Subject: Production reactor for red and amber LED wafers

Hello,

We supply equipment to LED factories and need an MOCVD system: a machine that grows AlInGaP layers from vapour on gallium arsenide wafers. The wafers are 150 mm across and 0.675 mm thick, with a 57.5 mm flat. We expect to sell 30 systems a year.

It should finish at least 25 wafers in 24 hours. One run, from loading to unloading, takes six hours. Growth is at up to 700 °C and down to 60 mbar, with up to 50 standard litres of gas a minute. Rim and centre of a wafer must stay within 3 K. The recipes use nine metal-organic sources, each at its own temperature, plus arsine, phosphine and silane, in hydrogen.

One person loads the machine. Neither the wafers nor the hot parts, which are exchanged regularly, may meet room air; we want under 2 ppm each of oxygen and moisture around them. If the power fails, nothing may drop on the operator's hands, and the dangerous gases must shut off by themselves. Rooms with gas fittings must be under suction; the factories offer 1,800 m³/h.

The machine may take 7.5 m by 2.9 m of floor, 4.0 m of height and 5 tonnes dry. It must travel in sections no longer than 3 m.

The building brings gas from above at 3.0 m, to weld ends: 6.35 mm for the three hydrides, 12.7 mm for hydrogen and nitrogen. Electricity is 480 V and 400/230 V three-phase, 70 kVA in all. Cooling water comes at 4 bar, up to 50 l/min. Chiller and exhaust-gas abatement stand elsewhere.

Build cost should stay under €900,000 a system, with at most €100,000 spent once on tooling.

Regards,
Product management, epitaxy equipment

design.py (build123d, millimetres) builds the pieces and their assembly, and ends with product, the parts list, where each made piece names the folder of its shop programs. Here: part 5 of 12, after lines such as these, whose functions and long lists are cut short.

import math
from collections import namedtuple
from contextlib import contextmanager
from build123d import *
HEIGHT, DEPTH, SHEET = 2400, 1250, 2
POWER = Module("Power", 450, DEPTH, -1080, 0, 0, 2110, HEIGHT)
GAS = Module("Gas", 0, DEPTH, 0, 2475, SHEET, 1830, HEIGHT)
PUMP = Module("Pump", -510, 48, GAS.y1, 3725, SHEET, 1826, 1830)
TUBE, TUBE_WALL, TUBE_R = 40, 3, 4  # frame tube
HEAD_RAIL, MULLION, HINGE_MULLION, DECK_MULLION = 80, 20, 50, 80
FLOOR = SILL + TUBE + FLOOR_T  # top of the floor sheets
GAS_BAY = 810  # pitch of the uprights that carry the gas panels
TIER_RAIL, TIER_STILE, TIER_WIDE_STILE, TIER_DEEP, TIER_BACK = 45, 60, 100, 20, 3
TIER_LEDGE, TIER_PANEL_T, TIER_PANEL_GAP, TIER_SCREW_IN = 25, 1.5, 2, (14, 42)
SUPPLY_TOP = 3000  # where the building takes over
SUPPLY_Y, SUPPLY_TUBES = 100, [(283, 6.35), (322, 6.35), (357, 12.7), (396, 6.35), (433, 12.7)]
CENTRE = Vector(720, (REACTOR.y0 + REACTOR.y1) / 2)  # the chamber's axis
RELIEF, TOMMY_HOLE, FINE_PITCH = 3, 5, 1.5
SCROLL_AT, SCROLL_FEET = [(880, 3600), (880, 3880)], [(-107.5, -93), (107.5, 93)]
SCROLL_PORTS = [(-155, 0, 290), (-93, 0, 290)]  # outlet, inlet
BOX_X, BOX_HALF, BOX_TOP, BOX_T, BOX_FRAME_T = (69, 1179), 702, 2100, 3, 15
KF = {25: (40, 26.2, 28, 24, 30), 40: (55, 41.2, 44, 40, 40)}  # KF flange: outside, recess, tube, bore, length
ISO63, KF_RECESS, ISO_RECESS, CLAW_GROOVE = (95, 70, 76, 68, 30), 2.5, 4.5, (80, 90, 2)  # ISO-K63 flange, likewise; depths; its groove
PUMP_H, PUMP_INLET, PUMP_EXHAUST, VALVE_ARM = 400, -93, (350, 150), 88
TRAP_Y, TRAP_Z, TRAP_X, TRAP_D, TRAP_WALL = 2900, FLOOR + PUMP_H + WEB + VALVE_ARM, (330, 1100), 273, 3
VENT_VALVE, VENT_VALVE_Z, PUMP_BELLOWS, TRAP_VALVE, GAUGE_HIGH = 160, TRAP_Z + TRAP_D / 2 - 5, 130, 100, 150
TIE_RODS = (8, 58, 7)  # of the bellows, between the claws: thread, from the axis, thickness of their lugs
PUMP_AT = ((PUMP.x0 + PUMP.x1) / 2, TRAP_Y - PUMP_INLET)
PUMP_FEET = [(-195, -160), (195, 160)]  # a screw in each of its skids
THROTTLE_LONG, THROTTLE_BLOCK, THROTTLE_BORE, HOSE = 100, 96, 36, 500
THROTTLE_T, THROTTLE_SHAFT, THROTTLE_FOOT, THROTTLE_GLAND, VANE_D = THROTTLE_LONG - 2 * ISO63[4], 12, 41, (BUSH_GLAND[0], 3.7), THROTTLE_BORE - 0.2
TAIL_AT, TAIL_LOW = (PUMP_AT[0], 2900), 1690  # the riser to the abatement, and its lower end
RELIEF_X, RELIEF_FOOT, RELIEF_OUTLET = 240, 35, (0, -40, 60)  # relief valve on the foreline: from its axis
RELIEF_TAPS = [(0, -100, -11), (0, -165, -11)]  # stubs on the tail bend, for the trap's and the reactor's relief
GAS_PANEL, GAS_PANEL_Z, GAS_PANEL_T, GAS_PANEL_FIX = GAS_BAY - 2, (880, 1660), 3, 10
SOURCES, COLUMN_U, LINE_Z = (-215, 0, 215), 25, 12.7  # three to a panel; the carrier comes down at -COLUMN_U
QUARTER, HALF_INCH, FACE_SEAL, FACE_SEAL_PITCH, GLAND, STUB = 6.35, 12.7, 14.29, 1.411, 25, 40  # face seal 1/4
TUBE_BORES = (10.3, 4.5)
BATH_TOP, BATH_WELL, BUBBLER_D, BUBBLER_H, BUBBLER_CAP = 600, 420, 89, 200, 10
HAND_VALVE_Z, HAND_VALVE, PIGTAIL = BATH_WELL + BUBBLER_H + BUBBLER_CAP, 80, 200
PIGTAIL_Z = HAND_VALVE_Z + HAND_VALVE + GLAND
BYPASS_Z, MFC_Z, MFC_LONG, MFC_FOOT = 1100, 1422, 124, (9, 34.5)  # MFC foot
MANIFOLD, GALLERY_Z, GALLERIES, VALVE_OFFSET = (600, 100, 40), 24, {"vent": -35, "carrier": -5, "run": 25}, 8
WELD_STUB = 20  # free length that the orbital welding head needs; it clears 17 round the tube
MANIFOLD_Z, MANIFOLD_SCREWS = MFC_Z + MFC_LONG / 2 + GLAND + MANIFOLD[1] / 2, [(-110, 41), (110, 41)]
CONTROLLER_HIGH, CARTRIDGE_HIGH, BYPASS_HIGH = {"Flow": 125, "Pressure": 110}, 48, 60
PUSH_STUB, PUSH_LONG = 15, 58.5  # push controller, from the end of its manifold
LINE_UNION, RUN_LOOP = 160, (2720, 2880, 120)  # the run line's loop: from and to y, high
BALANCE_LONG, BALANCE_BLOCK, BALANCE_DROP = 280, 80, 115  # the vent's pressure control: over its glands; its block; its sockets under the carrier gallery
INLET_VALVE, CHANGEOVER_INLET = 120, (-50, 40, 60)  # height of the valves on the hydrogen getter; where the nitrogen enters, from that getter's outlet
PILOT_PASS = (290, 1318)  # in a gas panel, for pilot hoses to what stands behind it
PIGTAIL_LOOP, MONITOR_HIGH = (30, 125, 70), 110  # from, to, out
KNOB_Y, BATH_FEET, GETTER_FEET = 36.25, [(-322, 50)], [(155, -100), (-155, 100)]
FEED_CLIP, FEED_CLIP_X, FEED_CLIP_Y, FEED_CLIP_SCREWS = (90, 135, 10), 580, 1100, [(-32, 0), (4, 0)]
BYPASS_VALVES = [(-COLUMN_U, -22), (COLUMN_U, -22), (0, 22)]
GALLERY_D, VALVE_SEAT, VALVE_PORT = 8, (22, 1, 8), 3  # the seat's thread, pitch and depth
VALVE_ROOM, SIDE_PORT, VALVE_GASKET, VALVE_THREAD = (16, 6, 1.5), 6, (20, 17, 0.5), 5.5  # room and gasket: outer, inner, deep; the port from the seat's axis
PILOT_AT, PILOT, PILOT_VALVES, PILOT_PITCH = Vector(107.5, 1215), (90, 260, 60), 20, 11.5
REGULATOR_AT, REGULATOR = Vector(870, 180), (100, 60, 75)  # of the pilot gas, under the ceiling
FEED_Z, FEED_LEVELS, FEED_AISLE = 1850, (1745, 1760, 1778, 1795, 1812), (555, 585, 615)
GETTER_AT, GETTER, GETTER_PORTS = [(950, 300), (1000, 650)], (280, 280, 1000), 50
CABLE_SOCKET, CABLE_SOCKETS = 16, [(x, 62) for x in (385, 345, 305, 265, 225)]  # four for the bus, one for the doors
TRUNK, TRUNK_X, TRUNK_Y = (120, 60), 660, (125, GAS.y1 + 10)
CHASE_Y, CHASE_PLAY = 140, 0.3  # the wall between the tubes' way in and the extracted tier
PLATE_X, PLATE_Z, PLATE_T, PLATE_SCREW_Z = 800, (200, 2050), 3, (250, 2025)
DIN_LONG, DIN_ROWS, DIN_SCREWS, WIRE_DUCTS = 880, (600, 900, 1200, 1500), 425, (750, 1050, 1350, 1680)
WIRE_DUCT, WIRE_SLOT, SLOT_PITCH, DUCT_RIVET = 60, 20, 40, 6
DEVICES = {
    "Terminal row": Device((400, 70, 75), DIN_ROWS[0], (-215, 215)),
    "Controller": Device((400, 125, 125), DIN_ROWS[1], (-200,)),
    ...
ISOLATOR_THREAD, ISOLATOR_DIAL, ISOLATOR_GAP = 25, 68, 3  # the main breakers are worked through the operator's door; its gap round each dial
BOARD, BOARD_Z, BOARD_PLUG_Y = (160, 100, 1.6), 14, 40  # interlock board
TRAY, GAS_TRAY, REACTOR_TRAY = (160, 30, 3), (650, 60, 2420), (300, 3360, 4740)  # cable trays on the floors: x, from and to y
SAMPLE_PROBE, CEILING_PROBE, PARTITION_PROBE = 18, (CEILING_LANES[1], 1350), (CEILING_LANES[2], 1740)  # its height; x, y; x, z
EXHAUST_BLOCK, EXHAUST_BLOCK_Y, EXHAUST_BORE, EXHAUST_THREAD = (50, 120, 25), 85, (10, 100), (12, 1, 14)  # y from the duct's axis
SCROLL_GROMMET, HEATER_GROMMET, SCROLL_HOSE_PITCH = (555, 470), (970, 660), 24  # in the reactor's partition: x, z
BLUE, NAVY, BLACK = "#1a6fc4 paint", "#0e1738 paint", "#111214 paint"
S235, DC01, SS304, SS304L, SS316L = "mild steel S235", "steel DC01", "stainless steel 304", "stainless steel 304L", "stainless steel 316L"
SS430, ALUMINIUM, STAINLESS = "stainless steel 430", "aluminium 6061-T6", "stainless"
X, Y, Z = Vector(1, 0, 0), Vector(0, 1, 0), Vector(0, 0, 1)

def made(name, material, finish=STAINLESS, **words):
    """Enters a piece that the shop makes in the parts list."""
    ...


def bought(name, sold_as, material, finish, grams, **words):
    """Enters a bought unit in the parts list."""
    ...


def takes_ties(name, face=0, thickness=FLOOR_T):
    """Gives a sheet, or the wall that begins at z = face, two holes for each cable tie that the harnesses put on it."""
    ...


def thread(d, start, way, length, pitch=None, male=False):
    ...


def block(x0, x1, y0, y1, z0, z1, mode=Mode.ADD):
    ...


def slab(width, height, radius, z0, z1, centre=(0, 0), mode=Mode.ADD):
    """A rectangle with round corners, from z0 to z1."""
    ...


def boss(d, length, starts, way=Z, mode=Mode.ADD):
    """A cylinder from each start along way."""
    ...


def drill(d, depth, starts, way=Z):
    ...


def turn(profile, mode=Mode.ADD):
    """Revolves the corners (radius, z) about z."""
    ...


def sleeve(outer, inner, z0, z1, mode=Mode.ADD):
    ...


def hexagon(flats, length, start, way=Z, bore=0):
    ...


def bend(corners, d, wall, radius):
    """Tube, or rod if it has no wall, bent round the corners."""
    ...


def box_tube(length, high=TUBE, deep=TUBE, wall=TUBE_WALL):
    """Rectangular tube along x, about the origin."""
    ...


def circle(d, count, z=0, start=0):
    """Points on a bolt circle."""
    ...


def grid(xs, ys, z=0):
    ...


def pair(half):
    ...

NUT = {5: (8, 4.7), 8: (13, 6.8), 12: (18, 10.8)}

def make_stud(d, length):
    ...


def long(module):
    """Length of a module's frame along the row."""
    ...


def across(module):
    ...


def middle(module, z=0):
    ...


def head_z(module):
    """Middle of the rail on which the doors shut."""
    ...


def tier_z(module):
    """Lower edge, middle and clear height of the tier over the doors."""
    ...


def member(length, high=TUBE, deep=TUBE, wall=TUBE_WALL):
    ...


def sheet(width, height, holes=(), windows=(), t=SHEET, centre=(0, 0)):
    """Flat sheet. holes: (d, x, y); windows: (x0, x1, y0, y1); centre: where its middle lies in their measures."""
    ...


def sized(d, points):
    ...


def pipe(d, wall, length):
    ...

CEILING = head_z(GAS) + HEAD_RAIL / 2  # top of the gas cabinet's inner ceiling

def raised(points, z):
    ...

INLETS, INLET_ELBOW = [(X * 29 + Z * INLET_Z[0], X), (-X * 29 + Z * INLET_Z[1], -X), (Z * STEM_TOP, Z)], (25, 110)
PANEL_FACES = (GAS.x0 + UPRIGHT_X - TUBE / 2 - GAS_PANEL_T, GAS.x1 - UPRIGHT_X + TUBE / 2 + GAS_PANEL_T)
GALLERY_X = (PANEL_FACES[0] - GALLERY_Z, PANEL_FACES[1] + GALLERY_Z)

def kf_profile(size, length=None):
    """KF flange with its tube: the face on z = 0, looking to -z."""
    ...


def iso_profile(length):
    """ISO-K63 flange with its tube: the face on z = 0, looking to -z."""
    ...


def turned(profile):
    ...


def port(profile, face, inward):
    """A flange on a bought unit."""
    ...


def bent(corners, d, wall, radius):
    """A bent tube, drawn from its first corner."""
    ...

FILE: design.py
@bought("Pump bellows", "formed stainless bellows with three tie rods M8 on spherical washers, ISO-K63 to weld end 76, 130 long, 5 sideways", SS304L, STAINLESS, 900)
def make_pump_bellows():  # the rods, with a nut on each side of each lug, bear the vacuum's 540 N, so that the pump stands free of it
    end, (_, _, tube, bore, neck), (rod, reach, lug) = iso_profile(ISO63[4]), ISO63, TIE_RODS
    folds = [(tube / 2 + 7 * (k % 2), neck + 5 + 4 * k) for k in range(21)]
    levels, (flats, nut) = (neck - 4, PUMP_BELLOWS - 12), NUT[rod]
    with BuildPart() as bellows:
        turn(end[:9] + folds + [(tube / 2, PUMP_BELLOWS), (bore / 2, PUMP_BELLOWS)] + end[10:])
        for z in levels:
            with Locations((0, 0, z + lug / 2)), PolarLocations(tube / 2 - 2, 3, 90):
                Box(reach + 12 - tube / 2, 20, lug, align=(Align.MIN, Align.CENTER, Align.CENTER))
            for point in circle(2 * reach, 3, z - nut, 90):
                hexagon(flats, lug + 2 * nut, point)
        boss(rod, levels[1] - levels[0] + lug + 2 * nut + 4, circle(2 * reach, 3, levels[0] - nut - 2, 90))
    return bellows.part


@bought("Relief valve", "vacuum-tight angle check valve, opens at 20 mbar, weld ends 12.7", SS316L, STAINLESS, 260)
def make_relief_valve():  # lets the purge gas past the shut valves: one for the trap, and one for the reactor, before its lid lifts
    _, reach, level = RELIEF_OUTLET
    with BuildPart() as valve:
        turn([(0, 25), (TUBE_BORES[0] / 2, 25), (TUBE_BORES[0] / 2, 0), (HALF_INCH / 2, 0), (HALF_INCH / 2, 25), (16, 30), (16, level + 18), (0, level + 18)])
        boss(HALF_INCH, -reach, [RELIEF_OUTLET], Y)
        drill(TUBE_BORES[0], 25, [RELIEF_OUTLET], Y)
    return valve.part


ACTUATOR_SCREWS, VANE_SCREWS, VANE_FLAT, MOTOR_FLAT = grid(pair(38), [0]), grid([0], pair(9)), 1, -3


@made("Throttle body", SS304L)
def make_throttle_body():  # the gas runs along z, the shaft along y; a flange is welded to each side
    half = THROTTLE_BLOCK / 2
    with BuildPart() as body:
        slab(THROTTLE_BLOCK, THROTTLE_BLOCK, 0, *pair(THROTTLE_T / 2))
        drill(THROTTLE_BORE, THROTTLE_T, [(0, 0, -THROTTLE_T / 2)])
        drill(THROTTLE_SHAFT, half + THROTTLE_FOOT, [(0, half, 0)], -Y)
        drill(THROTTLE_SHAFT - 0.2, half + THROTTLE_FOOT + 1, [(0, half, 0)], -Y)
        drill(*THROTTLE_GLAND, [(0, half, 0)], -Y)
        drill(5, 12, [(point.X, half, 0) for point in ACTUATOR_SCREWS], -Y)
    return body.part


@made("Throttle shaft", SS316L)
def make_throttle_shaft():  # along z; it stands on the flat floor of its hole, and the vane lies on its flat; hard chrome keeps it from galling in the body
    r, shoulder = THROTTLE_SHAFT / 2 - 0.03, THROTTLE_BLOCK / 2 + 2
    with BuildPart() as shaft:
        turn([(0, -THROTTLE_FOOT - 1), (r - 1.5, -THROTTLE_FOOT - 1), (r, 0.5 - THROTTLE_FOOT), (r, shoulder - 1), (r - 0.4, shoulder), (3.99, shoulder), (3.99, shoulder + 16), (0, shoulder + 16)])
        block(-6, 6, -6, VANE_FLAT, *pair(VANE_D / 2 + 0.1), Mode.SUBTRACT)
        block(-6, 6, -6, MOTOR_FLAT, shoulder, THROTTLE_BLOCK, Mode.SUBTRACT)  # for the motor's D bore
        drill(4, THROTTLE_SHAFT, [(0, 0, point.Y) for point in VANE_SCREWS], Y)
    return shaft.part


@made("Throttle vane", SS316L)
def make_throttle_vane(stock=0):  # centred in the bore before its screws are drawn up. stock: for grinding its rim
    with BuildPart() as vane:
        boss(VANE_D + 2 * stock, 2, [(0, 0, -1)])
        drill(4.5, 2, raised(VANE_SCREWS, -1))
    return vane.part


ACTUATOR = "hollow-shaft stepper motor 57 with encoder, 24 V, 1.2 N m"


@bought("Throttle motor case", ACTUATOR, "steel", "black paint", 750)
def make_throttle_motor_case():
    with BuildPart() as case:
        slab(90, 38, 5, 0, 6)
        boss(38, 22, [(0, 0, 0)])
        slab(57, 57, 6, 22, 98)
        drill(14.1, 40, [(0, 0, 2)])
        drill(THROTTLE_SHAFT + 0.2, 2, [(0, 0, 0)])
        drill(5.5, 6, ACTUATOR_SCREWS)
    return case.part


@bought("Throttle motor shaft", ACTUATOR, "steel", "ground steel", 40)
def make_throttle_motor_shaft():
    with BuildPart() as shaft:
        sleeve(14, 8, 0, 40)
        block(-3, 3, -5, -3.02, 0, 40)
    return shaft.part


@bought("Shut off valve", "bellows-sealed angle valve ISO-K63, air opens, spring shuts", "aluminium", "aluminium", 2395)
def make_shut_off_valve():
    neck = turned(iso_profile(60))
    with BuildPart() as valve:
        turn([(0, 42), (51.5, 42), (51.5, 150), (45, 150), (45, 282), (0, 282)])
        port(neck, (0, 0, 0), Z)
        port(neck, (VALVE_ARM, 0, VALVE_ARM), -X)
        drill(68, VALVE_ARM + 30, [(0, 0, 10)])
        drill(66, VALVE_ARM - 10, [(0, 0, VALVE_ARM)], X)
    return valve.part


@bought("Pressure gauge", "capacitance diaphragm gauge 1100 mbar, 24 V, with face seal 1/2 union and weld gland 12.7", SS316L, "#3a5a8a paint", 430)
def make_pressure_gauge():
    with BuildPart() as gauge:
        boss(HALF_INCH, GAUGE_HIGH, [(0, 0, 0)])
        half_inch_union(WELD_STUB)
        boss(55, 85, [Z * GAUGE_HIGH], -Z)
        drill(TUBE_BORES[0], 60, [(0, 0, 0)])
    return gauge.part


@bought("Process pump", "water-cooled dry pump 100 m3/h, 1.9 kW, ISO-K63 in, KF25 out, on rubber mounts and skids", "steel and cast iron", "white paint", 97000)
def make_process_pump():
    inlet, outlet = turned(iso_profile(50)), turned(kf_profile(25, 41))
    with BuildPart() as pump:
        slab(620, 280, 14, 50, PUMP_H - 45)
        boss(50, 50, grid(pair(240), pair(100)))
        for x in pair(225):
            slab(90, 350, 5, 0, 4, (x, 0))
        drill(6.6, 4, PUMP_FEET)
        port(inlet, (PUMP_INLET, 0, PUMP_H), -Z)
        port(outlet, (PUMP_EXHAUST[0], 0, PUMP_EXHAUST[1]), -X)
        boss(26, 1, [(PUMP_EXHAUST[0] - 4, 0, PUMP_EXHAUST[1])], X)  # check valve
    return pump.part


@bought("Scroll pump", "oil-free scroll pump 6 m3/h, 230 V 260 W, KF25 ports", "aluminium and cast iron", "grey paint", 25800)
def make_scroll_pump():
    flange = turned(kf_profile(25, 50))
    with BuildPart() as pump:
        boss(230, 190, [(-215, 0, 135)], X)
        boss(160, 240, [(-25, 0, 135)], X)
        slab(245, 216, 8, 0, 4)
        slab(200, 110, 8, 4, 90)
        for point in SCROLL_PORTS:
            port(flange, point, -Z)
        boss(26, 1, raised(SCROLL_PORTS, -4))  # check valve, inlet screen
        drill(5.5, 4, SCROLL_FEET)
    return pump.part


EXHAUST_INLETS = grid(pair(SCROLL_HOSE_PITCH / 2), [EXHAUST_BLOCK[1] / 2], -EXHAUST_BLOCK[2] / 2)
EXHAUST_OUTLETS = grid(pair(SCROLL_HOSE_PITCH / 2), [EXHAUST_BLOCK[1] / 2 - EXHAUST_BORE[1] + 6])


@made("Exhaust block", S235, NAVY)
def make_exhaust_block():  # z = 0 under the roof; its nose juts into the duct's mouth
    (wide, length, high), (d, _, threaded) = EXHAUST_BLOCK, EXHAUST_THREAD
    with BuildPart() as bar:
        slab(wide, length, 0, -high, 0)
        drill(*EXHAUST_BORE, EXHAUST_INLETS, -Y)
        drill(d, threaded, EXHAUST_INLETS, -Y)
        drill(EXHAUST_BORE[0] - 1, high / 2, EXHAUST_OUTLETS, -Z)
    return bar.part


TAIL_START = Vector(PUMP_AT[0], PUMP_AT[1] + PUMP_EXHAUST[0], FLOOR + PUMP_EXHAUST[1])
TAIL_INLET = Vector(PUMP_AT[0], 3160, 1550)


@made("Tail bend", SS304L)
def make_tail_bend():
    with BuildPart() as tube:
        add(bent([TAIL_INLET, (*TAIL_AT, TAIL_INLET.Z), (*TAIL_AT, TAIL_LOW)], KF[25][2], 2, 60))
        drill(HALF_INCH, KF[25][2], [tap[:2] for tap in RELIEF_TAPS], -Z)
    return tube.part


@made("Tail riser", SS304L)
def make_tail_riser():  # one length from inside the extracted cabinet to the building's line
    return pipe(KF[25][2], 2, SUPPLY_TOP - TAIL_LOW)


@made("Tail bearer", S235, BLACK)
def make_tail_bearer():  # between the head rails, over the cables; its two walls stay the riser
    with BuildPart() as tube:
        box_tube(across(PUMP) - 2 * TUBE, HEAD_RAIL, TUBE)
        drill(KF[25][2], TUBE, [(0, 0, -TUBE / 2)])
    return tube.part


# On a panel x runs along it, y up and z toward the door. Parts in a line have their origin on the line's axis.
def face_seal(tip, inward, male):
    return thread(FACE_SEAL, Vector(tip) + inward * 4.8, inward, 7, FACE_SEAL_PITCH, male)


def male_end(tip, inward, length):
    """face seal 1/4 male: bead, nose, thread and hexagon."""
    with BuildPart() as end:
        turn([(2.3, 0.4), (3.4, 0.4), (3.925, 0), (4.45, 0.4), (6.1, 0.4), (6.1, 4.8), (FACE_SEAL / 2, 4.8), (FACE_SEAL / 2, 15.7), (QUARTER / 2, 15.7), (QUARTER / 2, length), (2.3, length)])
        with BuildSketch(Plane.XY.offset(15.7)):
            RegularPolygon(7.95, 6, major_radius=False)
            Circle(2.3, mode=Mode.SUBTRACT)
        extrude(amount=6)
    port(end.part, tip, inward)


def female_end(tip, outward, length):
    """face seal 1/4 female: nut, and a beaded gland that runs outward from the male's tip."""
    with BuildPart() as end:
        with BuildSketch(Plane.XY.offset(-12.7)):
            RegularPolygon(19.05 / 2, 6, major_radius=False)
        extrude(amount=20.6)
        drill(FACE_SEAL, 13.1, [(0, 0, 0.4)], -Z)
        turn([(0, 0.4), (3.4, 0.4), (3.925, 0), (4.45, 0.4), (4.45, 1), (QUARTER / 2, 1), (QUARTER / 2, length), (0, length)])
        drill(4.6, length, [(0, 0, 0)])
    port(end.part, tip, outward)


@bought("Face seal nut", "face seal 1/4 female nut with gland and gasket", SS316L, STAINLESS, 34, threads=[face_seal((0, 0, 0), -Y, False)])
def make_face_seal_nut():
    with BuildPart() as nut:
        female_end((0, 0, 0), Y, GLAND)
    return nut.part


@bought("Face seal stub", "face seal 1/4 male weld connector", SS316L, STAINLESS, 24, threads=[face_seal((0, 0, STUB), -Z, True)])
def make_face_seal_stub():
    with BuildPart() as stub:
        male_end((0, 0, STUB), -Z, STUB)
    return stub.part


PANEL_SCREWS = grid(pair(GAS_BAY / 2 - GAS_PANEL_FIX), (GAS_PANEL_Z[0] + 30, GAS_PANEL_Z[1] - 55))
PILOT_SCREWS, REGULATOR_SCREWS = [PILOT_AT + Y * y for y in pair(110)], grid(pair(35), [0])
UPRIGHT_LONG = CEILING - SHEET - TUBE - FLOOR
COLUMNS = [u + side for u in SOURCES for side in pair(COLUMN_U)]
MFC_HOLES = [Vector(MFC_FOOT) * side for side in pair(1)]
MFC_SCREWS = [Vector(u, MFC_Z) + hole for u in COLUMNS for hole in MFC_HOLES]
VALVES = [Vector(u + side * COLUMN_U, GALLERIES[gallery] + VALVE_OFFSET) for u in SOURCES for side, gallery in ((-1, "carrier"), (1, "run"), (1, "vent"))]


@made("Gas upright", S235, NAVY)
def make_gas_upright():
    with BuildPart() as tube:
        box_tube(UPRIGHT_LONG)
        drill(5, TUBE_WALL, grid([point.Y - FLOOR - UPRIGHT_LONG / 2 for point in PANEL_SCREWS[:2]], pair(GAS_PANEL_FIX), TUBE / 2), -Z)
    return tube.part


@made("Chase wall", DC01, BLACK)
def make_chase_wall():  # fills the tier from skin to skin; its tongue reaches through the ledge to the first panel
    high, half = HEIGHT - SHEET - CEILING, across(GAS) / 2 - CHASE_PLAY
    trunk, (_, level, clear) = TRUNK_X - middle(GAS).X, tier_z(GAS)
    with BuildPart() as wall:
        slab(2 * (half - TUBE), high, 0, 0, SHEET)
        block(-half, half, -high / 2, high / 2 - TUBE, 0, SHEET)
        slab(2 * TIER_BACK, clear - 2 * TIER_LEDGE - 2, 0, 0, SHEET, (-half, level - CEILING - high / 2))
        slab(TRUNK[0] + 1, 2 * TRUNK[1] + 1, 3, 0, SHEET, (trunk, -high / 2), Mode.SUBTRACT)
    return wall.part


@made("Cable trunk", S235, NAVY)
def make_cable_trunk():  # keeps the cables out of the extracted tier
    return member(TRUNK_Y[1] - TRUNK_Y[0], *TRUNK, 2)


def cable_tray(start, end):
    wide, high, wall = TRAY
    with BuildPart() as channel:
        slab(end - start, wide, 0, 0, high)
        slab(end - start, wide - 2 * wall, 0, wall, high, mode=Mode.SUBTRACT)
    return channel.part


@made("Gas cable tray", S235, NAVY)
@takes_ties("Gas cable tray")
def make_gas_cable_tray():
    return cable_tray(*GAS_TRAY[1:])


@made("Reactor cable tray", S235, NAVY)
@takes_ties("Reactor cable tray")
def make_reactor_cable_tray():
    return cable_tray(*REACTOR_TRAY[1:])


@made("Gas panel", "aluminium 5052-H32", "aluminium")
@takes_ties("Gas panel")
def make_gas_panel():
    holes = sized(5.5, PANEL_SCREWS + PILOT_SCREWS) + sized(4.5, MFC_SCREWS) + sized(30, [PILOT_PASS])
    holes += sized(6.6, grid(SOURCES, [BYPASS_Z]) + [Vector(point) + Y * MANIFOLD_Z for point in MANIFOLD_SCREWS])
    return sheet(GAS_PANEL, GAS_PANEL_Z[1] - GAS_PANEL_Z[0], holes, t=GAS_PANEL_T, centre=(0, sum(GAS_PANEL_Z) / 2))


def risers(gallery):
    """Where the lines from the controllers enter the manifold, and how deep they run to reach the valves of that gallery."""
    side = -1 if gallery == "carrier" else 1
    return grid([u + side * COLUMN_U for u in SOURCES], [-MANIFOLD[1] / 2], LINE_Z), MANIFOLD[1] / 2 + GALLERIES[gallery] + VALVE_OFFSET + 2


@made("Vent run manifold", SS316L)
def make_vent_run_manifold():  # each valve joins a riser, at its seat, to a gallery, through the ring-shaped room; the ledge round that room takes its gasket
    length, high, thick = MANIFOLD
    with BuildPart() as bar:
        slab(length - 2 * WELD_STUB, high, 0, 0, thick)
        for side in pair(1):
            ends = grid([side * length / 2], GALLERIES.values(), GALLERY_Z)
            boss(HALF_INCH, WELD_STUB, ends, X * -side)  # weld end 12.7
            drill(TUBE_BORES[0], WELD_STUB / 2, ends, X * -side)
        drill(GALLERY_D, length, ends, -X)
        for mouths, deep in map(risers, ("carrier", "run")):
            drill(TUBE_BORES[1], deep, mouths, Y)
        drill(VALVE_SEAT[0], VALVE_SEAT[2], raised(VALVES, thick), -Z)
        drill(VALVE_ROOM[0], VALVE_ROOM[2], raised(VALVES, thick - VALVE_SEAT[2]), -Z)
        boss(VALVE_ROOM[1], VALVE_ROOM[2], raised(VALVES, thick - VALVE_SEAT[2]), -Z)
        drill(VALVE_PORT, thick - LINE_Z, raised(VALVES, thick), -Z)
        drill(VALVE_PORT, thick - GALLERY_Z, [point - Y * SIDE_PORT for point in raised(VALVES, thick)], -Z)
        drill(6, 12, MANIFOLD_SCREWS)
    return bar.part


@bought("Valve cartridge", "metal diaphragm valve cartridge M22 x 1 with captive nickel rim gasket, air opens, spring shuts", SS316L, "blue anodised", 110,
        threads=[thread(VALVE_SEAT[0], (0, 0, 0), -Z, VALVE_THREAD, VALVE_SEAT[1], male=True)])
def make_valve_cartridge():  # drawn shut; its hexagon stands clear, so that the thread's whole force crushes the diaphragm's rim and gasket on the ledge
    (d, _, deep), (outer, inner, thick) = VALVE_SEAT, VALVE_GASKET
    nose, diaphragm = outer / 2 + 0.3, thick - deep
    with BuildPart() as cartridge:
        turn([(0, diaphragm), (nose, diaphragm), (nose, -VALVE_THREAD), (d / 2, -VALVE_THREAD), (d / 2, 1), (10, 1), (10, 14), (16, 14), (16, 46),
              (14, CARTRIDGE_HIGH), (2.5, CARTRIDGE_HIGH), (2.5, 43), (0, 43)])
        hexagon(24, 7, Z)
        sleeve(outer, inner, -deep, diaphragm)  # gasket
        boss(VALVE_ROOM[1], thick, [-Z * deep])  # the diaphragm's middle, on the seat
    return cartridge.part


def controller(high):
    """MFC foot: 124 over the ends, axis 12.7 up, two M4."""
    with BuildPart() as unit:
        slab(28.5, 76, 0, -LINE_Z, 12.7)
        slab(27, 80, 2, 12.7, high - LINE_Z)
        block(-6, 6, -18, 18, high - LINE_Z, high - LINE_Z + 6)  # D-sub
        for side in pair(1):
            male_end(Y * (side * MFC_LONG / 2), Y * -side, 25)
        drill(4.6, 80, [(0, -40, 0)], Y)
        drill(4, 7, raised(MFC_HOLES, -LINE_Z))
    return unit.part


MFC_THREADS = [face_seal(Y * (side * MFC_LONG / 2), Y * -side, True) for side in pair(1)] + [thread(4, point, Z, 7) for point in raised(MFC_HOLES, -LINE_Z)]


@bought("Flow controller", "thermal mass flow controller 1 slm with face seal ends, 24 V 4 W", SS316L, "#c9c4b4 paint", 900, threads=MFC_THREADS)
def make_flow_controller():
    return controller(CONTROLLER_HIGH["Flow"])


@bought("Pressure controller", "electronic pressure controller 2 bar with face seal ends, 24 V 4 W", SS316L, "#50555c paint", 850, threads=MFC_THREADS)
def make_pressure_controller():
    return controller(CONTROLLER_HIGH["Pressure"])


PUSH_SOCKET = Vector(CONTROLLER_HIGH["Flow"] - GALLERY_Z, 0, PUSH_LONG / 2)


@bought("Push controller", "two surface-mount mass flow controllers 30 slm, bolted on a base with a through bore and weld ends 12.7, 24 V 8 W", SS316L, "#c9c4b4 paint", 1500)
def make_push_controller():  # along the carrier gallery, from which it sweeps the run and vent galleries; x looks to the door
    ends = grid([0], [y - GALLERIES["carrier"] for y in GALLERIES.values()])
    with BuildPart() as unit:
        block(-GALLERY_Z, 12, *pair(45), PUSH_STUB, PUSH_LONG - PUSH_STUB)
        block(12, PUSH_SOCKET.X, *pair(40), PUSH_STUB, PUSH_LONG - PUSH_STUB)
        boss(HALF_INCH, PUSH_STUB, ends)
        boss(HALF_INCH, PUSH_LONG, [(0, 0, 0)])
        drill(TUBE_BORES[0], PUSH_SOCKET.Z, ends)
        drill(TUBE_BORES[0], PUSH_LONG, [(0, 0, 0)])
    return unit.part


BYPASS_TOP, BYPASS_LOW = MFC_Z - MFC_LONG / 2 - BYPASS_Z, PIGTAIL_Z + PIGTAIL - BYPASS_Z


@bought("Bypass block", "three-valve monoblock (inlet, outlet, bypass) with tube ends, air opens, spring shuts", SS316L, STAINLESS, 1500,
        threads=[face_seal((u, BYPASS_TOP, 0), Y, False) for u in pair(COLUMN_U)] + [thread(6, (0, 0, -LINE_Z), Z, 10)])
def make_bypass_block():
    with BuildPart() as unit:
        slab(84, 90, 3, -LINE_Z, 14)
        boss(20, 12, raised(BYPASS_VALVES, 14))
        boss(32, 34, raised(BYPASS_VALVES, BYPASS_HIGH), -Z)
        boss(QUARTER, -BYPASS_LOW, grid(pair(COLUMN_U), [0]), -Y)
        for u in pair(COLUMN_U):
            female_end((u, BYPASS_TOP, 0), -Y, BYPASS_TOP - 40)
        drill(4.6, 50 - BYPASS_LOW, grid(pair(COLUMN_U), [50]), -Y)
        drill(6, 10, [(0, 0, -LINE_Z)])
    return unit.part


@bought("Pilot island", "island of 20 solenoid pilot valves, 24 V, 6 bar, field bus", "aluminium", "grey plastic", 1700, threads=[thread(5, point - PILOT_AT, Z, 9) for point in PILOT_SCREWS])
def make_pilot_island():
    wide, high, deep = PILOT
    with BuildPart() as island:
        slab(wide, high, 3, 0, deep / 2)
        with Locations((0, 0, 0.75 * deep)), GridLocations(0, PILOT_PITCH, 1, PILOT_VALVES):
            Box(wide - 10, PILOT_PITCH - 1, deep / 2)
        drill(5, 9, [point - PILOT_AT for point in PILOT_SCREWS])
    return island.part


PILOT_TAP = Vector(GETTER_AT[1][0], REGULATOR_AT.Y, FEED_LEVELS[4])  # on the nitrogen feed


@bought("Pilot regulator", "filter regulator 6 bar with check valve, weld end 6.35", SS316L, STAINLESS, 900, threads=[thread(5, point, -Z, 10) for point in REGULATOR_SCREWS])
def make_pilot_regulator():  # z = 0 under the ceiling
    tap = PILOT_TAP - REGULATOR_AT - Z * (CEILING - SHEET) - X * 4
    with BuildPart() as unit:
        slab(*REGULATOR[:2], 8, -REGULATOR[2], 0)
        boss(36, 40, [(0, 0, -REGULATOR[2])], -Z)
        boss(QUARTER, tap.X, [tap], -X)
        drill(4.6, tap.X, [tap], -X)
        drill(5, 10, REGULATOR_SCREWS, -Z)
    return unit.part


@bought("Hand valve", "diaphragm hand valve, weld end 6.35 to face seal 1/4 male", SS316L, STAINLESS, 240,
        threads=[face_seal((0, HAND_VALVE, 0), -Y, True), thread(5, (0, KNOB_Y, -LINE_Z), Z, 8)])
def make_hand_valve():
    with BuildPart() as valve:
        slab(28.5, 28.5, 0, -LINE_Z, 11.2, (0, KNOB_Y))
        boss(QUARTER, 22, [(0, 0, 0)], Y)
        male_end((0, HAND_VALVE, 0), -Y, 30)
        boss(24, 22, [(0, KNOB_Y, 11.2)])
        boss(38, 24, [(0, KNOB_Y, 33)])
        drill(4.6, 52, [(0, 0, 0)], Y)
        drill(5, 8, [(0, KNOB_Y, -LINE_Z)])
    return valve.part


@made("Valve rail", S235, NAVY)
def make_valve_rail():  # between the uprights of the hydride panel; it takes the hand's force on the valves
    with BuildPart() as tube:
        box_tube(GAS_BAY - TUBE)
        drill(5.5, TUBE, grid(COLUMNS[1::2], [0], -TUBE / 2))
    return tube.part


@made("Feed clip", SS304)
def make_feed_clip():  # hangs under the ceiling, y = 0; the three hydride feeds lie in its slots
    wide, high, thick = FEED_CLIP
    with BuildPart() as clip:
        slab(wide, high, 3, *pair(thick / 2), (0, -high / 2))
        for x, tube in zip(FEED_AISLE, (0, 1, 3)):
            with BuildSketch():
                with Locations((x - FEED_CLIP_X + wide / 2, FEED_LEVELS[tube] - CEILING + SHEET)):
                    SlotCenterToCenter(wide, QUARTER + 0.45)
            extrude(amount=thick, both=True, mode=Mode.SUBTRACT)
        drill(5, 12, FEED_CLIP_SCREWS, -Y)
    return clip.part


LOWER_NUT = [face_seal((0, -GLAND, 0), -Y, False)]


@bought("Pigtail", "gas pigtail with two face seal 1/4 female ends and a male weld connector 6.35", SS316L, STAINLESS, 125, threads=LOWER_NUT)
def make_pigtail():  # its loop gives to meet the bubbler, and comes off, so that the bubbler lifts out of its well
    (low, high, out), union = PIGTAIL_LOOP, PIGTAIL - 35
    with BuildPart() as tube:
        bend([(0, 0, 0), (0, low, 0), (0, low, out), (0, high, out), (0, high, 0), (0, PIGTAIL, 0)], QUARTER, 0.9, 15)
        female_end((0, -GLAND, 0), Y, GLAND)
        hexagon(19.05, 20.6, Y * (union - 8), Y, QUARTER - 1)
        hexagon(15.9, 6, Y * (union + 15.7), Y, QUARTER - 1)
    return tube.part


@bought("Concentration monitor", "ultrasonic gas concentration monitor in a pigtail with two face seal 1/4 ends, 24 V 5 W", SS316L, "#b04a28 paint", 900, threads=LOWER_NUT)
def make_concentration_monitor():
    (low, high, out), pigtail = PIGTAIL_LOOP, make_pigtail()
    with BuildPart() as cell:
        slab(44, high - low + 20, 4, out - 18, MONITOR_HIGH, (0, (low + high) / 2))
        slab(20, high - low + 10, 4, out - 16, out + 10, (0, (low + high) / 2), Mode.SUBTRACT)
        add(pigtail)
    return cell.part


@bought("Hydride filter", "in-line hydride purifier and filter, face seal 1/4 female to weld end 6.35", SS316L, STAINLESS, 330, threads=[face_seal((0, 0, -GLAND), -Z, False)])
def make_hydride_filter():
    with BuildPart() as can:
        turn([(2.3, 0), (QUARTER / 2, 0), (QUARTER / 2, 20), (19, 28), (19, 128), (QUARTER / 2, 136), (QUARTER / 2, PIGTAIL), (2.3, PIGTAIL)])
        female_end((0, 0, -GLAND), Z, GLAND)
    return can.part


@bought("Bubbler", "metal-organic source bubbler 1 litre with dip tube and two hand valves", SS316L, STAINLESS, 2500,
        threads=[face_seal((u, HAND_VALVE_Z - BATH_WELL + HAND_VALVE, 0), -Y, True) for u in pair(COLUMN_U)])
def make_bubbler():
    valve = make_hand_valve()
    with BuildPart() as can:
        boss(BUBBLER_D, BUBBLER_H + BUBBLER_CAP, [(0, 0, 0)], Y)
        drill(BUBBLER_D - 6, BUBBLER_H - 5, [(0, 5, 0)], Y)
        boss(QUARTER, BUBBLER_H - 12, [(-COLUMN_U, 12, 0)], Y)  # dip tube
        drill(4.6, BUBBLER_H, grid(pair(COLUMN_U), [BUBBLER_CAP]), Y)
        with Locations(*grid(pair(COLUMN_U), [BUBBLER_H + BUBBLER_CAP])):
            add(valve)
    return can.part


@bought("Bath", "refrigerated thermostat bath -20 to 60 C with bubbler holder and floor lug, 230 V 600 W", "steel", "#45443f paint", 25000)
def make_bath():  # about its well; its controls look to -x
    top = BATH_TOP - FLOOR
    with BuildPart() as bath:
        slab(400, 200, 8, 0, top, (-110, 0))
        slab(130, 180, 8, top, top + 190, (-240, 0))
        block(-305, -302, -55, 55, top + 110, top + 160, Mode.SUBTRACT)  # display
        with Locations((-310, 0, 140)), Locations(*[(0, 0, 18 * k) for k in range(-5, 6)]):
            Box(6, 150, 8, mode=Mode.SUBTRACT)  # condenser grille
        drill(130, BATH_TOP - BATH_WELL, [(0, 0, top)], -Z)
        for z in (BATH_WELL - FLOOR, top - 6):  # the holder's two rings
            sleeve(130, BUBBLER_D + 1, z, z + 6)
        block(-334, -305, BATH_FEET[0][1] - 30, BATH_FEET[0][1] + 30, 0, 4)
        drill(5.5, 4, BATH_FEET)
    return bath.part


@bought("Getter purifier", "heated getter gas purifier 60 slm, weld ends 12.7, 230 V 700 W", SS304, "light grey paint", 45000)
def make_getter_purifier():
    with BuildPart() as case:
        slab(*GETTER[:2], 10, 0, GETTER[2])
        boss(HALF_INCH, 30, grid([0], pair(GETTER_PORTS), GETTER[2]))
        drill(10.3, 30, grid([0], pair(GETTER_PORTS), GETTER[2]))
        block(GETTER[0] / 2 - 3, GETTER[0] / 2, -60, 60, 640, 720, Mode.SUBTRACT)  # display
        for point in GETTER_FEET:
            slab(34, 40, 0, 0, 4, point)
        drill(6.6, 4, GETTER_FEET)
    return case.part


HYDROGEN_PILOT, CHANGEOVER_PILOT = Vector(0, -18 - CARTRIDGE_HIGH, INLET_VALVE / 2), Vector(-126, 0, INLET_VALVE / 2)


@bought("Hydrogen valve", "bellows shut-off valve with weld ends 12.7, air opens, spring shuts", SS316L, STAINLESS, 650)
def make_hydrogen_valve():
    with BuildPart() as valve:
        boss(HALF_INCH, INLET_VALVE, [(0, 0, 0)])
        slab(36, 36, 3, 35, INLET_VALVE - 35)
        boss(20, CARTRIDGE_HIGH, [HYDROGEN_PILOT], Y)
        boss(38, 34, [HYDROGEN_PILOT], Y)
        drill(TUBE_BORES[0], INLET_VALVE, [(0, 0, 0)])
    return valve.part


@bought("Changeover block", "two-valve monoblock with check valves, one pilot port and weld ends 12.7: air opens the hydrogen and shuts the nitrogen, springs do the reverse", SS316L, STAINLESS, 1900)
def make_changeover_block():  # hydrogen from below, nitrogen from the side; an outlet on top for each row of panels
    level, second = INLET_VALVE / 2, Vector(GALLERY_X[1] - GETTER_AT[0][0], 0, INLET_VALVE)
    with BuildPart() as unit:
        block(CHANGEOVER_PILOT.X, 20, -15, 15, level - 20, level + 20)
        boss(20, 14, grid((-25, -70), [-15], level), -Y)
        boss(38, 34, grid((-25, -70), [-29], level), -Y)
        for feature, d in ((boss, HALF_INCH), (drill, TUBE_BORES[0])):
            feature(d, INLET_VALVE, [(0, 0, 0)])
            feature(d, level, [second], -Z)
            feature(d, CHANGEOVER_INLET[1], [CHANGEOVER_INLET], -Y)
        drill(GALLERY_D, -second.X, [Z * level], -X)
    return unit.part


def half_inch_union(z, axis=Vector()):
    """face seal 1/2: the female nut from z on, and the male's hexagon."""
    hexagon(27, 22.4, axis + Z * z)
    boss(22.23, 3, [axis + Z * (z + 22.4)])
    hexagon(23.8, 7, axis + Z * (z + 25.4))


@bought("Line union", "face seal 1/2 union: two long glands with weld ends 12.7, nuts and gasket", SS316L, STAINLESS, 150)
def make_line_union():  # the glove box parts from the run lines here
    with BuildPart() as union:
        boss(HALF_INCH, LINE_UNION, [(0, 0, 0)])
        half_inch_union(WELD_STUB)
        drill(TUBE_BORES[0], LINE_UNION, [(0, 0, 0)])
    return union.part


BALANCE_SOCKETS = [Vector(0, -BALANCE_DROP, BALANCE_LONG - WELD_STUB - BALANCE_BLOCK / 2 + z) for z in pair(20)]

@bought("Vent balance", "differential pressure controller 10 mbar: capacitance gauge across two lines and a control valve in one, face seal 1/2 unions with weld ends 12.7, field bus, 24 V 6 W",
        SS316L, "#50555c paint", 2100)
def make_vent_balance():  # throttles the vent until its gallery stands within 1 mbar of the run gallery; the modules part at its unions
    run, vent = (Y * (GALLERIES[gallery] - GALLERIES["carrier"]) for gallery in ("run", "vent"))
    end = BALANCE_LONG - WELD_STUB
    with BuildPart() as unit:
        boss(HALF_INCH, BALANCE_LONG, [run, vent])
        for line in (run, vent):
            half_inch_union(LINE_UNION - WELD_STUB, line)
        block(*pair(14), 10 - BALANCE_DROP, run.Y + 15, end - BALANCE_BLOCK, end)
        boss(56, 50, [run + Vector(0, 15, end - BALANCE_BLOCK / 2)], Y)  # gauge
        boss(12, 10, BALANCE_SOCKETS, Y)
        drill(TUBE_BORES[0], BALANCE_LONG, [run, vent])
    return unit.part


@made("Gallery link", SS316L)
def make_gallery_link():
    return pipe(HALF_INCH, 1.2, GAS_BAY - MANIFOLD[0])


@made("Gallery cap", SS316L)
def make_gallery_cap():
    return make_stud(HALF_INCH, 3)


@made("Small supply tube", SS316L)
def make_small_supply_tube():
    return pipe(QUARTER, 0.9, SUPPLY_TOP - FEED_Z)


@made("Large supply tube", SS316L)
def make_large_supply_tube():
    return pipe(HALF_INCH, 1.2, SUPPLY_TOP - FEED_Z)


BAYS = [middle(GAS).Y + k * GAS_BAY for k in (-1, 0, 1)]
LINES_Y = BAYS[2] + MANIFOLD[0] / 2  # where the run and vent lines leave the last manifolds
GETTER_TOP, CARRIER_Z = FLOOR + GETTER[2] + 30, MANIFOLD_Z + GALLERIES["carrier"]


RUN_ENDS = [Vector(x, CENTRE.Y - BOX_HALF + 40, MANIFOLD_Z + GALLERIES["run"]) for x in GALLERY_X]  # in the glove box
FORK_OUTLETS, PURGE_OUTLETS, PURGE_SOCKET = grid(pair(20), [0], 60), grid((36, 66, 96), [0], 110), Vector(115, 0, 55)


@made("Run line", SS316L)
def make_run_line():  # from union to union; its loop takes up the play between the frames
    start, end, (near, far, high) = LINES_Y + BALANCE_LONG, RUN_ENDS[0].Y - LINE_UNION, RUN_LOOP
    return bent([(0, start, 0), (0, near, 0), (0, near, high), (0, far, high), (0, far, 0), (0, end, 0)], HALF_INCH, 1.2, 38)


@bought("Run fork", "weld fork, 12.7 to two of 6.35", SS316L, STAINLESS, 120)
def make_run_fork():
    half = FORK_OUTLETS[1].X
    with BuildPart() as fork:
        boss(HALF_INCH, 20, [(0, 0, 0)])
        slab(2 * half + 14, 16, 2, 20, 38)
        boss(QUARTER, 22, FORK_OUTLETS, -Z)
        drill(10.3, 30, [(0, 0, 0)])
        drill(6, 2 * half + 6, [(-half - 3, 0, 29)], X)
        drill(4.6, 31, FORK_OUTLETS, -Z)
    return fork.part


@bought("Purge controller", "three surface-mount mass flow controllers 10, 3 and 20 slm, bolted on a base with weld ends 12.7 and 6.35, 24 V 12 W", SS316L, "#c9c4b4 paint", 2300)
def make_purge_controller():  # for the ceiling's purge, the satellites' drive and the heater room's purge; x looks to the door
    with BuildPart() as unit:
        boss(HALF_INCH, WELD_STUB, [(0, 0, 0)])
        block(-GALLERY_Z, PURGE_SOCKET.X, -10, 10, WELD_STUB, 85)
        for x, _, _ in PURGE_OUTLETS:
            block(x - 13.5, x + 13.5, -100, -10, WELD_STUB, 85)
        boss(QUARTER, 25, PURGE_OUTLETS, -Z)
        drill(TUBE_BORES[0], 32, [(0, 0, 0)])
        drill(6, PURGE_OUTLETS[-1].X + 3, [(0, 0, 28)], X)
        drill(4.6, 82, PURGE_OUTLETS, -Z)
    return unit.part


@made("Inlet elbow", SS316L)
def make_inlet_elbow():
    return bent([(0, 0, 0), (0, 0, INLET_ELBOW[0]), (0, INLET_ELBOW[1], INLET_ELBOW[0])], QUARTER, 0.9, 15)


@made("Vent line", SS316L)
def make_vent_line():  # joins the exhaust behind the reactor's valves
    z = MANIFOLD_Z + GALLERIES["vent"]
    return bent([(0, LINES_Y + BALANCE_LONG, z), (0, TRAP_Y, z), (0, TRAP_Y, VENT_VALVE_Z + VENT_VALVE)], HALF_INCH, 1.2, 38)


def feed(tube, x, y, *rest):
    """From a supply tube over the panels to (x, y), and on through the rest."""
    (start, d), level = SUPPLY_TUBES[tube], FEED_LEVELS[tube]
    return bent([(start, SUPPLY_Y, FEED_Z), (start, SUPPLY_Y, level), (x, SUPPLY_Y, level), (x, y, level), *rest], d, *((0.9, 15) if d == QUARTER else (1.2, 26)))


def hydride_feed(number, tube):
    x, y, inlet, low = FEED_AISLE[number], BAYS[2] + SOURCES[number] + COLUMN_U, PANEL_FACES[1] + LINE_Z, HAND_VALVE_Z - 60
    return feed(tube, x, y, (x, y, low), (inlet, y, low), (inlet, y, HAND_VALVE_Z))


def getter_feed(number, tube, valve=0):
    x, y = GETTER_AT[number]
    return feed(tube, x, y - GETTER_PORTS, (x, y - GETTER_PORTS, GETTER_TOP + valve))


@made("Arsine feed", SS316L)
def make_arsine_feed():
    return hydride_feed(0, 0)


@made("Phosphine feed", SS316L)
def make_phosphine_feed():
    return hydride_feed(1, 1)


@made("Silane feed", SS316L)
def make_silane_feed():
    return hydride_feed(2, 3)


@made("Hydrogen feed", SS316L)
def make_hydrogen_feed():
    return getter_feed(0, 2, INLET_VALVE)


@made("Nitrogen feed", SS316L)
def make_nitrogen_feed():
    with BuildPart() as tube:
        add(getter_feed(1, 4))
        drill(QUARTER, HALF_INCH, [PILOT_TAP - Vector(SUPPLY_TUBES[4][0], SUPPLY_Y, FEED_Z)], -X)
    return tube.part


CHANGEOVER_AT = Vector(GETTER_AT[0]) + Vector(0, GETTER_PORTS, GETTER_TOP)
CARRIER_OVER, CARRIER_HUMP = GAS_PANEL_Z[1] + 10, 80  # it crosses the first panel in a hump, and runs on under the hydride feeds


@made("Carrier line", SS316L)
def make_carrier_line():
    x, y, over, end = GALLERY_X[0], GETTER_AT[0][1] + GETTER_PORTS, CARRIER_OVER, BAYS[0] - MANIFOLD[0] / 2 - PUSH_LONG
    riser = [(GETTER_AT[0][0], y, z) for z in (GETTER_TOP + INLET_VALVE, over - CARRIER_HUMP)] + [(x + CARRIER_HUMP, y, z) for z in (over - CARRIER_HUMP, over)]
    return bent([*riser, (x, y, over), (x, end - 45, over), (x, end - 45, CARRIER_Z), (x, end, CARRIER_Z)], HALF_INCH, 1.2, 26)


@made("Purge line", SS316L)
def make_purge_line():  # nitrogen, from its getter to the changeover block
    x, y, end = GETTER_AT[1][0], GETTER_AT[1][1] + GETTER_PORTS, CHANGEOVER_AT + CHANGEOVER_INLET
    return bent([(x, y, GETTER_TOP), (x, y, end.Z), (end.X, y, end.Z), end], HALF_INCH, 1.2, 26)


@made("Hydride carrier", SS316L)
def make_hydride_carrier():
    x, y = GALLERY_X[1], CHANGEOVER_AT.Y
    return bent([(x, y, GETTER_TOP + INLET_VALVE), (x, y, CARRIER_Z), (x, BAYS[2] - MANIFOLD[0] / 2 - PUSH_LONG, CARRIER_Z)], HALF_INCH, 1.2, 26)


# ---------------------------------------------------------------- pieces: electrics, all
PLATE_SCREWS = grid(pair((long(POWER) - TUBE) / 2), PLATE_SCREW_Z)
PLATE_UPRIGHT = head_z(POWER) - TUBE / 2 - FLOOR
UNIT_SCREWS = {"Main breaker": grid([0], pair(56)), "Servo drive": grid([0], pair(82)), "Bus hub": grid(pair(152), [0])}
PLATE_UNITS = [(piece, (u, DEVICES[piece].z)) for piece in UNIT_SCREWS for u in DEVICES[piece].us]
HUB_SOCKETS = grid(range(-120, 121, 40), [40], 22)
ISOLATORS = grid(DEVICES["Main breaker"].us, [DEVICES["Main breaker"].z])  # the plate and the operator's face count along the row alike
UPRIGHT_DUCTS = grid(pair((DIN_LONG + WIRE_DUCT) / 2), [(WIRE_DUCTS[0] + WIRE_DUCTS[-1]) / 2])
DUCT_RIVETS = grid(pair(DIN_SCREWS), WIRE_DUCTS) + [point + Y * y for point in UPRIGHT_DUCTS for y in pair(DIN_SCREWS)]
# Plugs of the interlock board: place along it, upper or lower edge, nets from pin 1 on. LOOP is the fused supply of all contacts outside.
STOP_LOOPS = ["STOP1_OUT", "STOP1_BACK", "STOP2_OUT", "STOP2_BACK"]
BOARD_PLUGS = {
    "J1": (-60, -1, ["+24V", "0V"]),
    "J2": (-20, -1, ["DRIVES", "PILOTS", "HEATER", "0V"]),
    "J3": (20, -1, ["STOP_OK", "DOORS_OK", "DRAUGHT_OK", "GAS_OK", "WATER_OK"]),
    "J4": (60, -1, ["LOOP", "STOP", *STOP_LOOPS]),
    "J5": (-60, 1, ["LOOP", "0V", "POWER_DOORS", "GAS"]),
    "J6": (-20, 1, ["LOOP", "0V", "GAS_DOORS", "DOORS", "DRAUGHT", "WATER"]),
    "J7": (20, 1, ["LOOP", "0V", "POWER_DOORS", "GAS_DOORS", *STOP_LOOPS]),
}


@made("Plate upright", S235, NAVY)
def make_plate_upright():
    with BuildPart() as tube:
        box_tube(PLATE_UPRIGHT)
        drill(6, TUBE_WALL, grid([z - FLOOR - PLATE_UPRIGHT / 2 for z in PLATE_SCREW_Z], [0], TUBE / 2), -Z)
    return tube.part


@made("Mounting plate", "galvanised steel DX51D", "zinc steel")
@takes_ties("Mounting plate")
def make_mounting_plate():
    tapped = grid(pair(DIN_SCREWS), DIN_ROWS) + [Vector(where) + hole for piece, where in PLATE_UNITS for hole in UNIT_SCREWS[piece]]
    holes = sized(6.6, PLATE_SCREWS) + sized(5, tapped) + sized(DUCT_RIVET, DUCT_RIVETS) + sized(ISOLATOR_THREAD + 0.5, ISOLATORS)
    return sheet(long(POWER) - 10, PLATE_Z[1] - PLATE_Z[0], holes, t=PLATE_T, centre=(0, sum(PLATE_Z) / 2))


@bought("Mounting rail", "top-hat rail 35 x 7.5, 880 long", "zinc steel", "zinc steel", 290)
def make_mounting_rail():
    with BuildPart() as hat:
        slab(DIN_LONG, 27, 0, 0, 6.5)
        slab(DIN_LONG, 35, 0, 6.5, 7.5)
        slab(DIN_LONG, 25, 0, 1, 7.5, mode=Mode.SUBTRACT)
        drill(5.5, 1, grid(pair(DIN_SCREWS), [0]))
    return hat.part


def wire_duct(length, slots, width):
    """Along x; its walls are open at the slots."""
    with BuildPart() as duct:
        slab(length, WIRE_DUCT, 0, 0, WIRE_DUCT)
        slab(length, WIRE_DUCT - 4, 0, 2, WIRE_DUCT, mode=Mode.SUBTRACT)
        with Locations(*grid(slots, [0], 6 + WIRE_DUCT / 2)):
            Box(width, WIRE_DUCT, WIRE_DUCT, mode=Mode.SUBTRACT)
        boss(11, 2, grid(pair(DIN_SCREWS), [0], 2))
        boss(DUCT_RIVET - 0.1, PLATE_T, grid(pair(DIN_SCREWS), [0]), -Z)
        with Locations(*grid(pair(DIN_SCREWS), [0], -PLATE_T - 2)):
            Cone(DUCT_RIVET / 2 - 0.8, DUCT_RIVET / 2 + 0.4, 4)
    return duct.part


@bought("Wire duct", "slotted wiring duct 60 x 60, 880 long, with two expanding rivets", "PVC", "grey plastic", 380)
def make_wire_duct():
    return wire_duct(DIN_LONG, range(SLOT_PITCH - DIN_LONG // 2, DIN_LONG // 2, SLOT_PITCH), WIRE_SLOT)


@bought("Upright duct", "wiring duct 60 x 60, 990 long, with break-out walls and two expanding rivets", "PVC", "grey plastic", 450)
def make_upright_duct():
    return wire_duct(WIRE_DUCTS[-1] - WIRE_DUCTS[0] + WIRE_DUCT, [z - UPRIGHT_DUCTS[0].Y for z in WIRE_DUCTS], WIRE_DUCT)


def rail_foot(width):
    """Snaps on the rail, whose back lies on z = 0."""
    slab(width, 35.2, 0, 6.5, 7.5, mode=Mode.SUBTRACT)
    slab(width, 33.4, 0, 3, 6.5, mode=Mode.SUBTRACT)


def rail_device(piece, poles=1):
    width, height, deep = DEVICES[piece].size
    with BuildPart() as device:
        slab(width, height, 0, 3, 0.7 * deep)
        with Locations((0, 0, 0.85 * deep)), GridLocations(width / poles, 0, poles, 1):
            Box(width / poles - 0.6, 0.55 * height, 0.3 * deep)
        rail_foot(width)
    return device.part


@bought("Board carrier", "rail carrier for a circuit board 160 x 100", "PVC", "#2f6a48 plastic", 110)
def make_board_carrier():
    (width, height, deep), (length, wide, t) = DEVICES["Board carrier"].size, BOARD
    with BuildPart() as carrier:
        slab(width, height, 0, 3, deep)
        slab(length - 4, wide - 4, 0, 9.5, BOARD_Z, mode=Mode.SUBTRACT)
        slab(length + 0.4, wide + 0.4, 0, BOARD_Z, BOARD_Z + t + 0.1, mode=Mode.SUBTRACT)
        slab(length + 0.4, wide - 1, 0, BOARD_Z, deep, mode=Mode.SUBTRACT)
        rail_foot(width)
    return carrier.part


@made("Interlock board", "FR4", "#1d5c34 plastic")
def make_interlock_board():
    with BuildPart() as board:
        slab(*BOARD[:2], 0, 0, BOARD[2])
    return board.part


@bought("Earth block", "rail distribution block for neutral and earth, 25 mm2, the earth bonded to the rail", "PA6", "#7fa83a plastic", 350)
def make_earth_block():
    return rail_device("Earth block", 2)


@bought("Circuit breakers", "bank of circuit breakers: sixteen of 1 pole, 6 A, and four of 3 poles, 10 A, each group on its own comb bar", "PA6", "light grey plastic", 3500)
def make_circuit_breakers():
    return rail_device("Circuit breakers", 28)


@bought("Heater contactor", "contactor 3 poles 95 A with mirror contact, coil 24 V", "PA6", "dark grey plastic", 1600)
def make_heater_contactor():
    return rail_device("Heater contactor")


@bought("Load contactor", "contactor 3 poles 32 A with mirror contact, coil 24 V", "PA6", "dark grey plastic", 400)
def make_load_contactor():
    return rail_device("Load contactor")


@bought("Control supply", "rail power supply 24 V 20 A", "aluminium", "aluminium", 1300)
def make_control_supply():
    return rail_device("Control supply")


@bought("Safety relay", "safety relay 24 V, two inputs of two channels", "PA6", "yellow plastic", 250)
def make_safety_relay():
    return rail_device("Safety relay")


@bought("Controller", "programmable safety controller with field bus and eight input and output cards, 24 V 40 W", "PC-ABS", "#3c4650 plastic", 2600)
def make_controller():
    return rail_device("Controller", 10)


@bought("Motor drive", "rail drive for a DC or stepper motor with encoder, 24 V 5 A", "PA6", "#2f6a48 plastic", 250)
def make_motor_drive():
    return rail_device("Motor drive")


@bought("Terminal row", "row of 60 rail terminals 4 to 16 mm2, with bridges, fuse and earth terminals", "PA6", "grey plastic", 1100)
def make_terminal_row():
    return rail_device("Terminal row", 60)


def screwed_unit(piece):
    """A case with two ears, 4 thick."""
    (width, height, deep), ears = DEVICES[piece].size, UNIT_SCREWS[piece]
    with BuildPart() as unit:
        slab(width, height, 3, 0, deep)
        slab(2 * ears[1].X + 16, 2 * ears[1].Y + 16, 3, 0, 4)
        drill(11, deep, raised(ears, 4))
        drill(5.5, 4, ears)
    return unit.part


@bought("Main breaker", "moulded-case breaker and isolator with rear rotary drive, 3 poles, set from 25 to 63 A", "BMC", "dark grey plastic", 1100,
        threads=[thread(ISOLATOR_THREAD, (0, 0, 0), Z, 16, FINE_PITCH)])
def make_main_breaker():
    with BuildPart() as breaker:
        add(screwed_unit("Main breaker"))
        block(-7, 7, -5, 15, 70, 92)
        drill(ISOLATOR_THREAD, 16, [(0, 0, 0)])
        drill(12.1, 40, [(0, 0, 0)])  # its drive takes the handle's shaft
    return breaker.part


ISOLATOR_REACH = POWER.x1 - PLATE_X


@bought("Isolator handle", "through-door rotary isolator handle for three padlocks, with shaft 12 in a guide tube 450 long", "zinc steel", "#c0281e plastic", 1300,
        threads=[thread(ISOLATOR_THREAD, (0, 0, 0), -Z, 14, FINE_PITCH, male=True)])
def make_isolator_handle():
    """z = 0 on the breaker's back. Its dial lies flush in the door, which opens past it, so a padlock stays on."""
    dial = ISOLATOR_REACH - 12
    with BuildPart() as handle:
        turn([(0, -38), (6, -38), (6, -14), (ISOLATOR_THREAD / 2, -14), (ISOLATOR_THREAD / 2, PLATE_T), (32, PLATE_T), (32, PLATE_T + 8), (16, PLATE_T + 8),
              (16, dial), (ISOLATOR_DIAL / 2, dial), (ISOLATOR_DIAL / 2, ISOLATOR_REACH), (0, ISOLATOR_REACH)])
        boss(48, 6, [Z * ISOLATOR_REACH])
        slab(16, 62, 6, ISOLATOR_REACH + 6, ISOLATOR_REACH + 30)
        drill(8.5, 16, grid([-8], (-18, 0, 18), ISOLATOR_REACH + 20), X)  # for the padlocks
    return handle.part


@bought("Servo drive", "servo amplifier 400 W, 230 V, with safe torque off", "PC-ABS", "black plastic", 1000)
def make_servo_drive():
    return screwed_unit("Servo drive")


@bought("Bus hub", "field bus and 24 V hub with seven fused M12 sockets", "PA6", "black plastic", 600)
def make_bus_hub():
    with BuildPart() as hub:
        add(screwed_unit("Bus hub"))
        boss(12, 10, HUB_SOCKETS, -Y)
    return hub.part


@bought("Sample probe", "gas sampling point with sintered dust filter, thread M16 with sealing ring, push-in fitting 6", SS316L, STAINLESS, 45, threads=[thread(CABLE_SOCKET, (0, 0, 0), -Z, 12, 0.75, male=True)])
def make_sample_probe():
    return turned([(2, -30), (5, -30), (6, -12), (8, -12), (8, 0), (10, 0), (10, 6), (6, 6), (6, SAMPLE_PROBE), (2, SAMPLE_PROBE)])
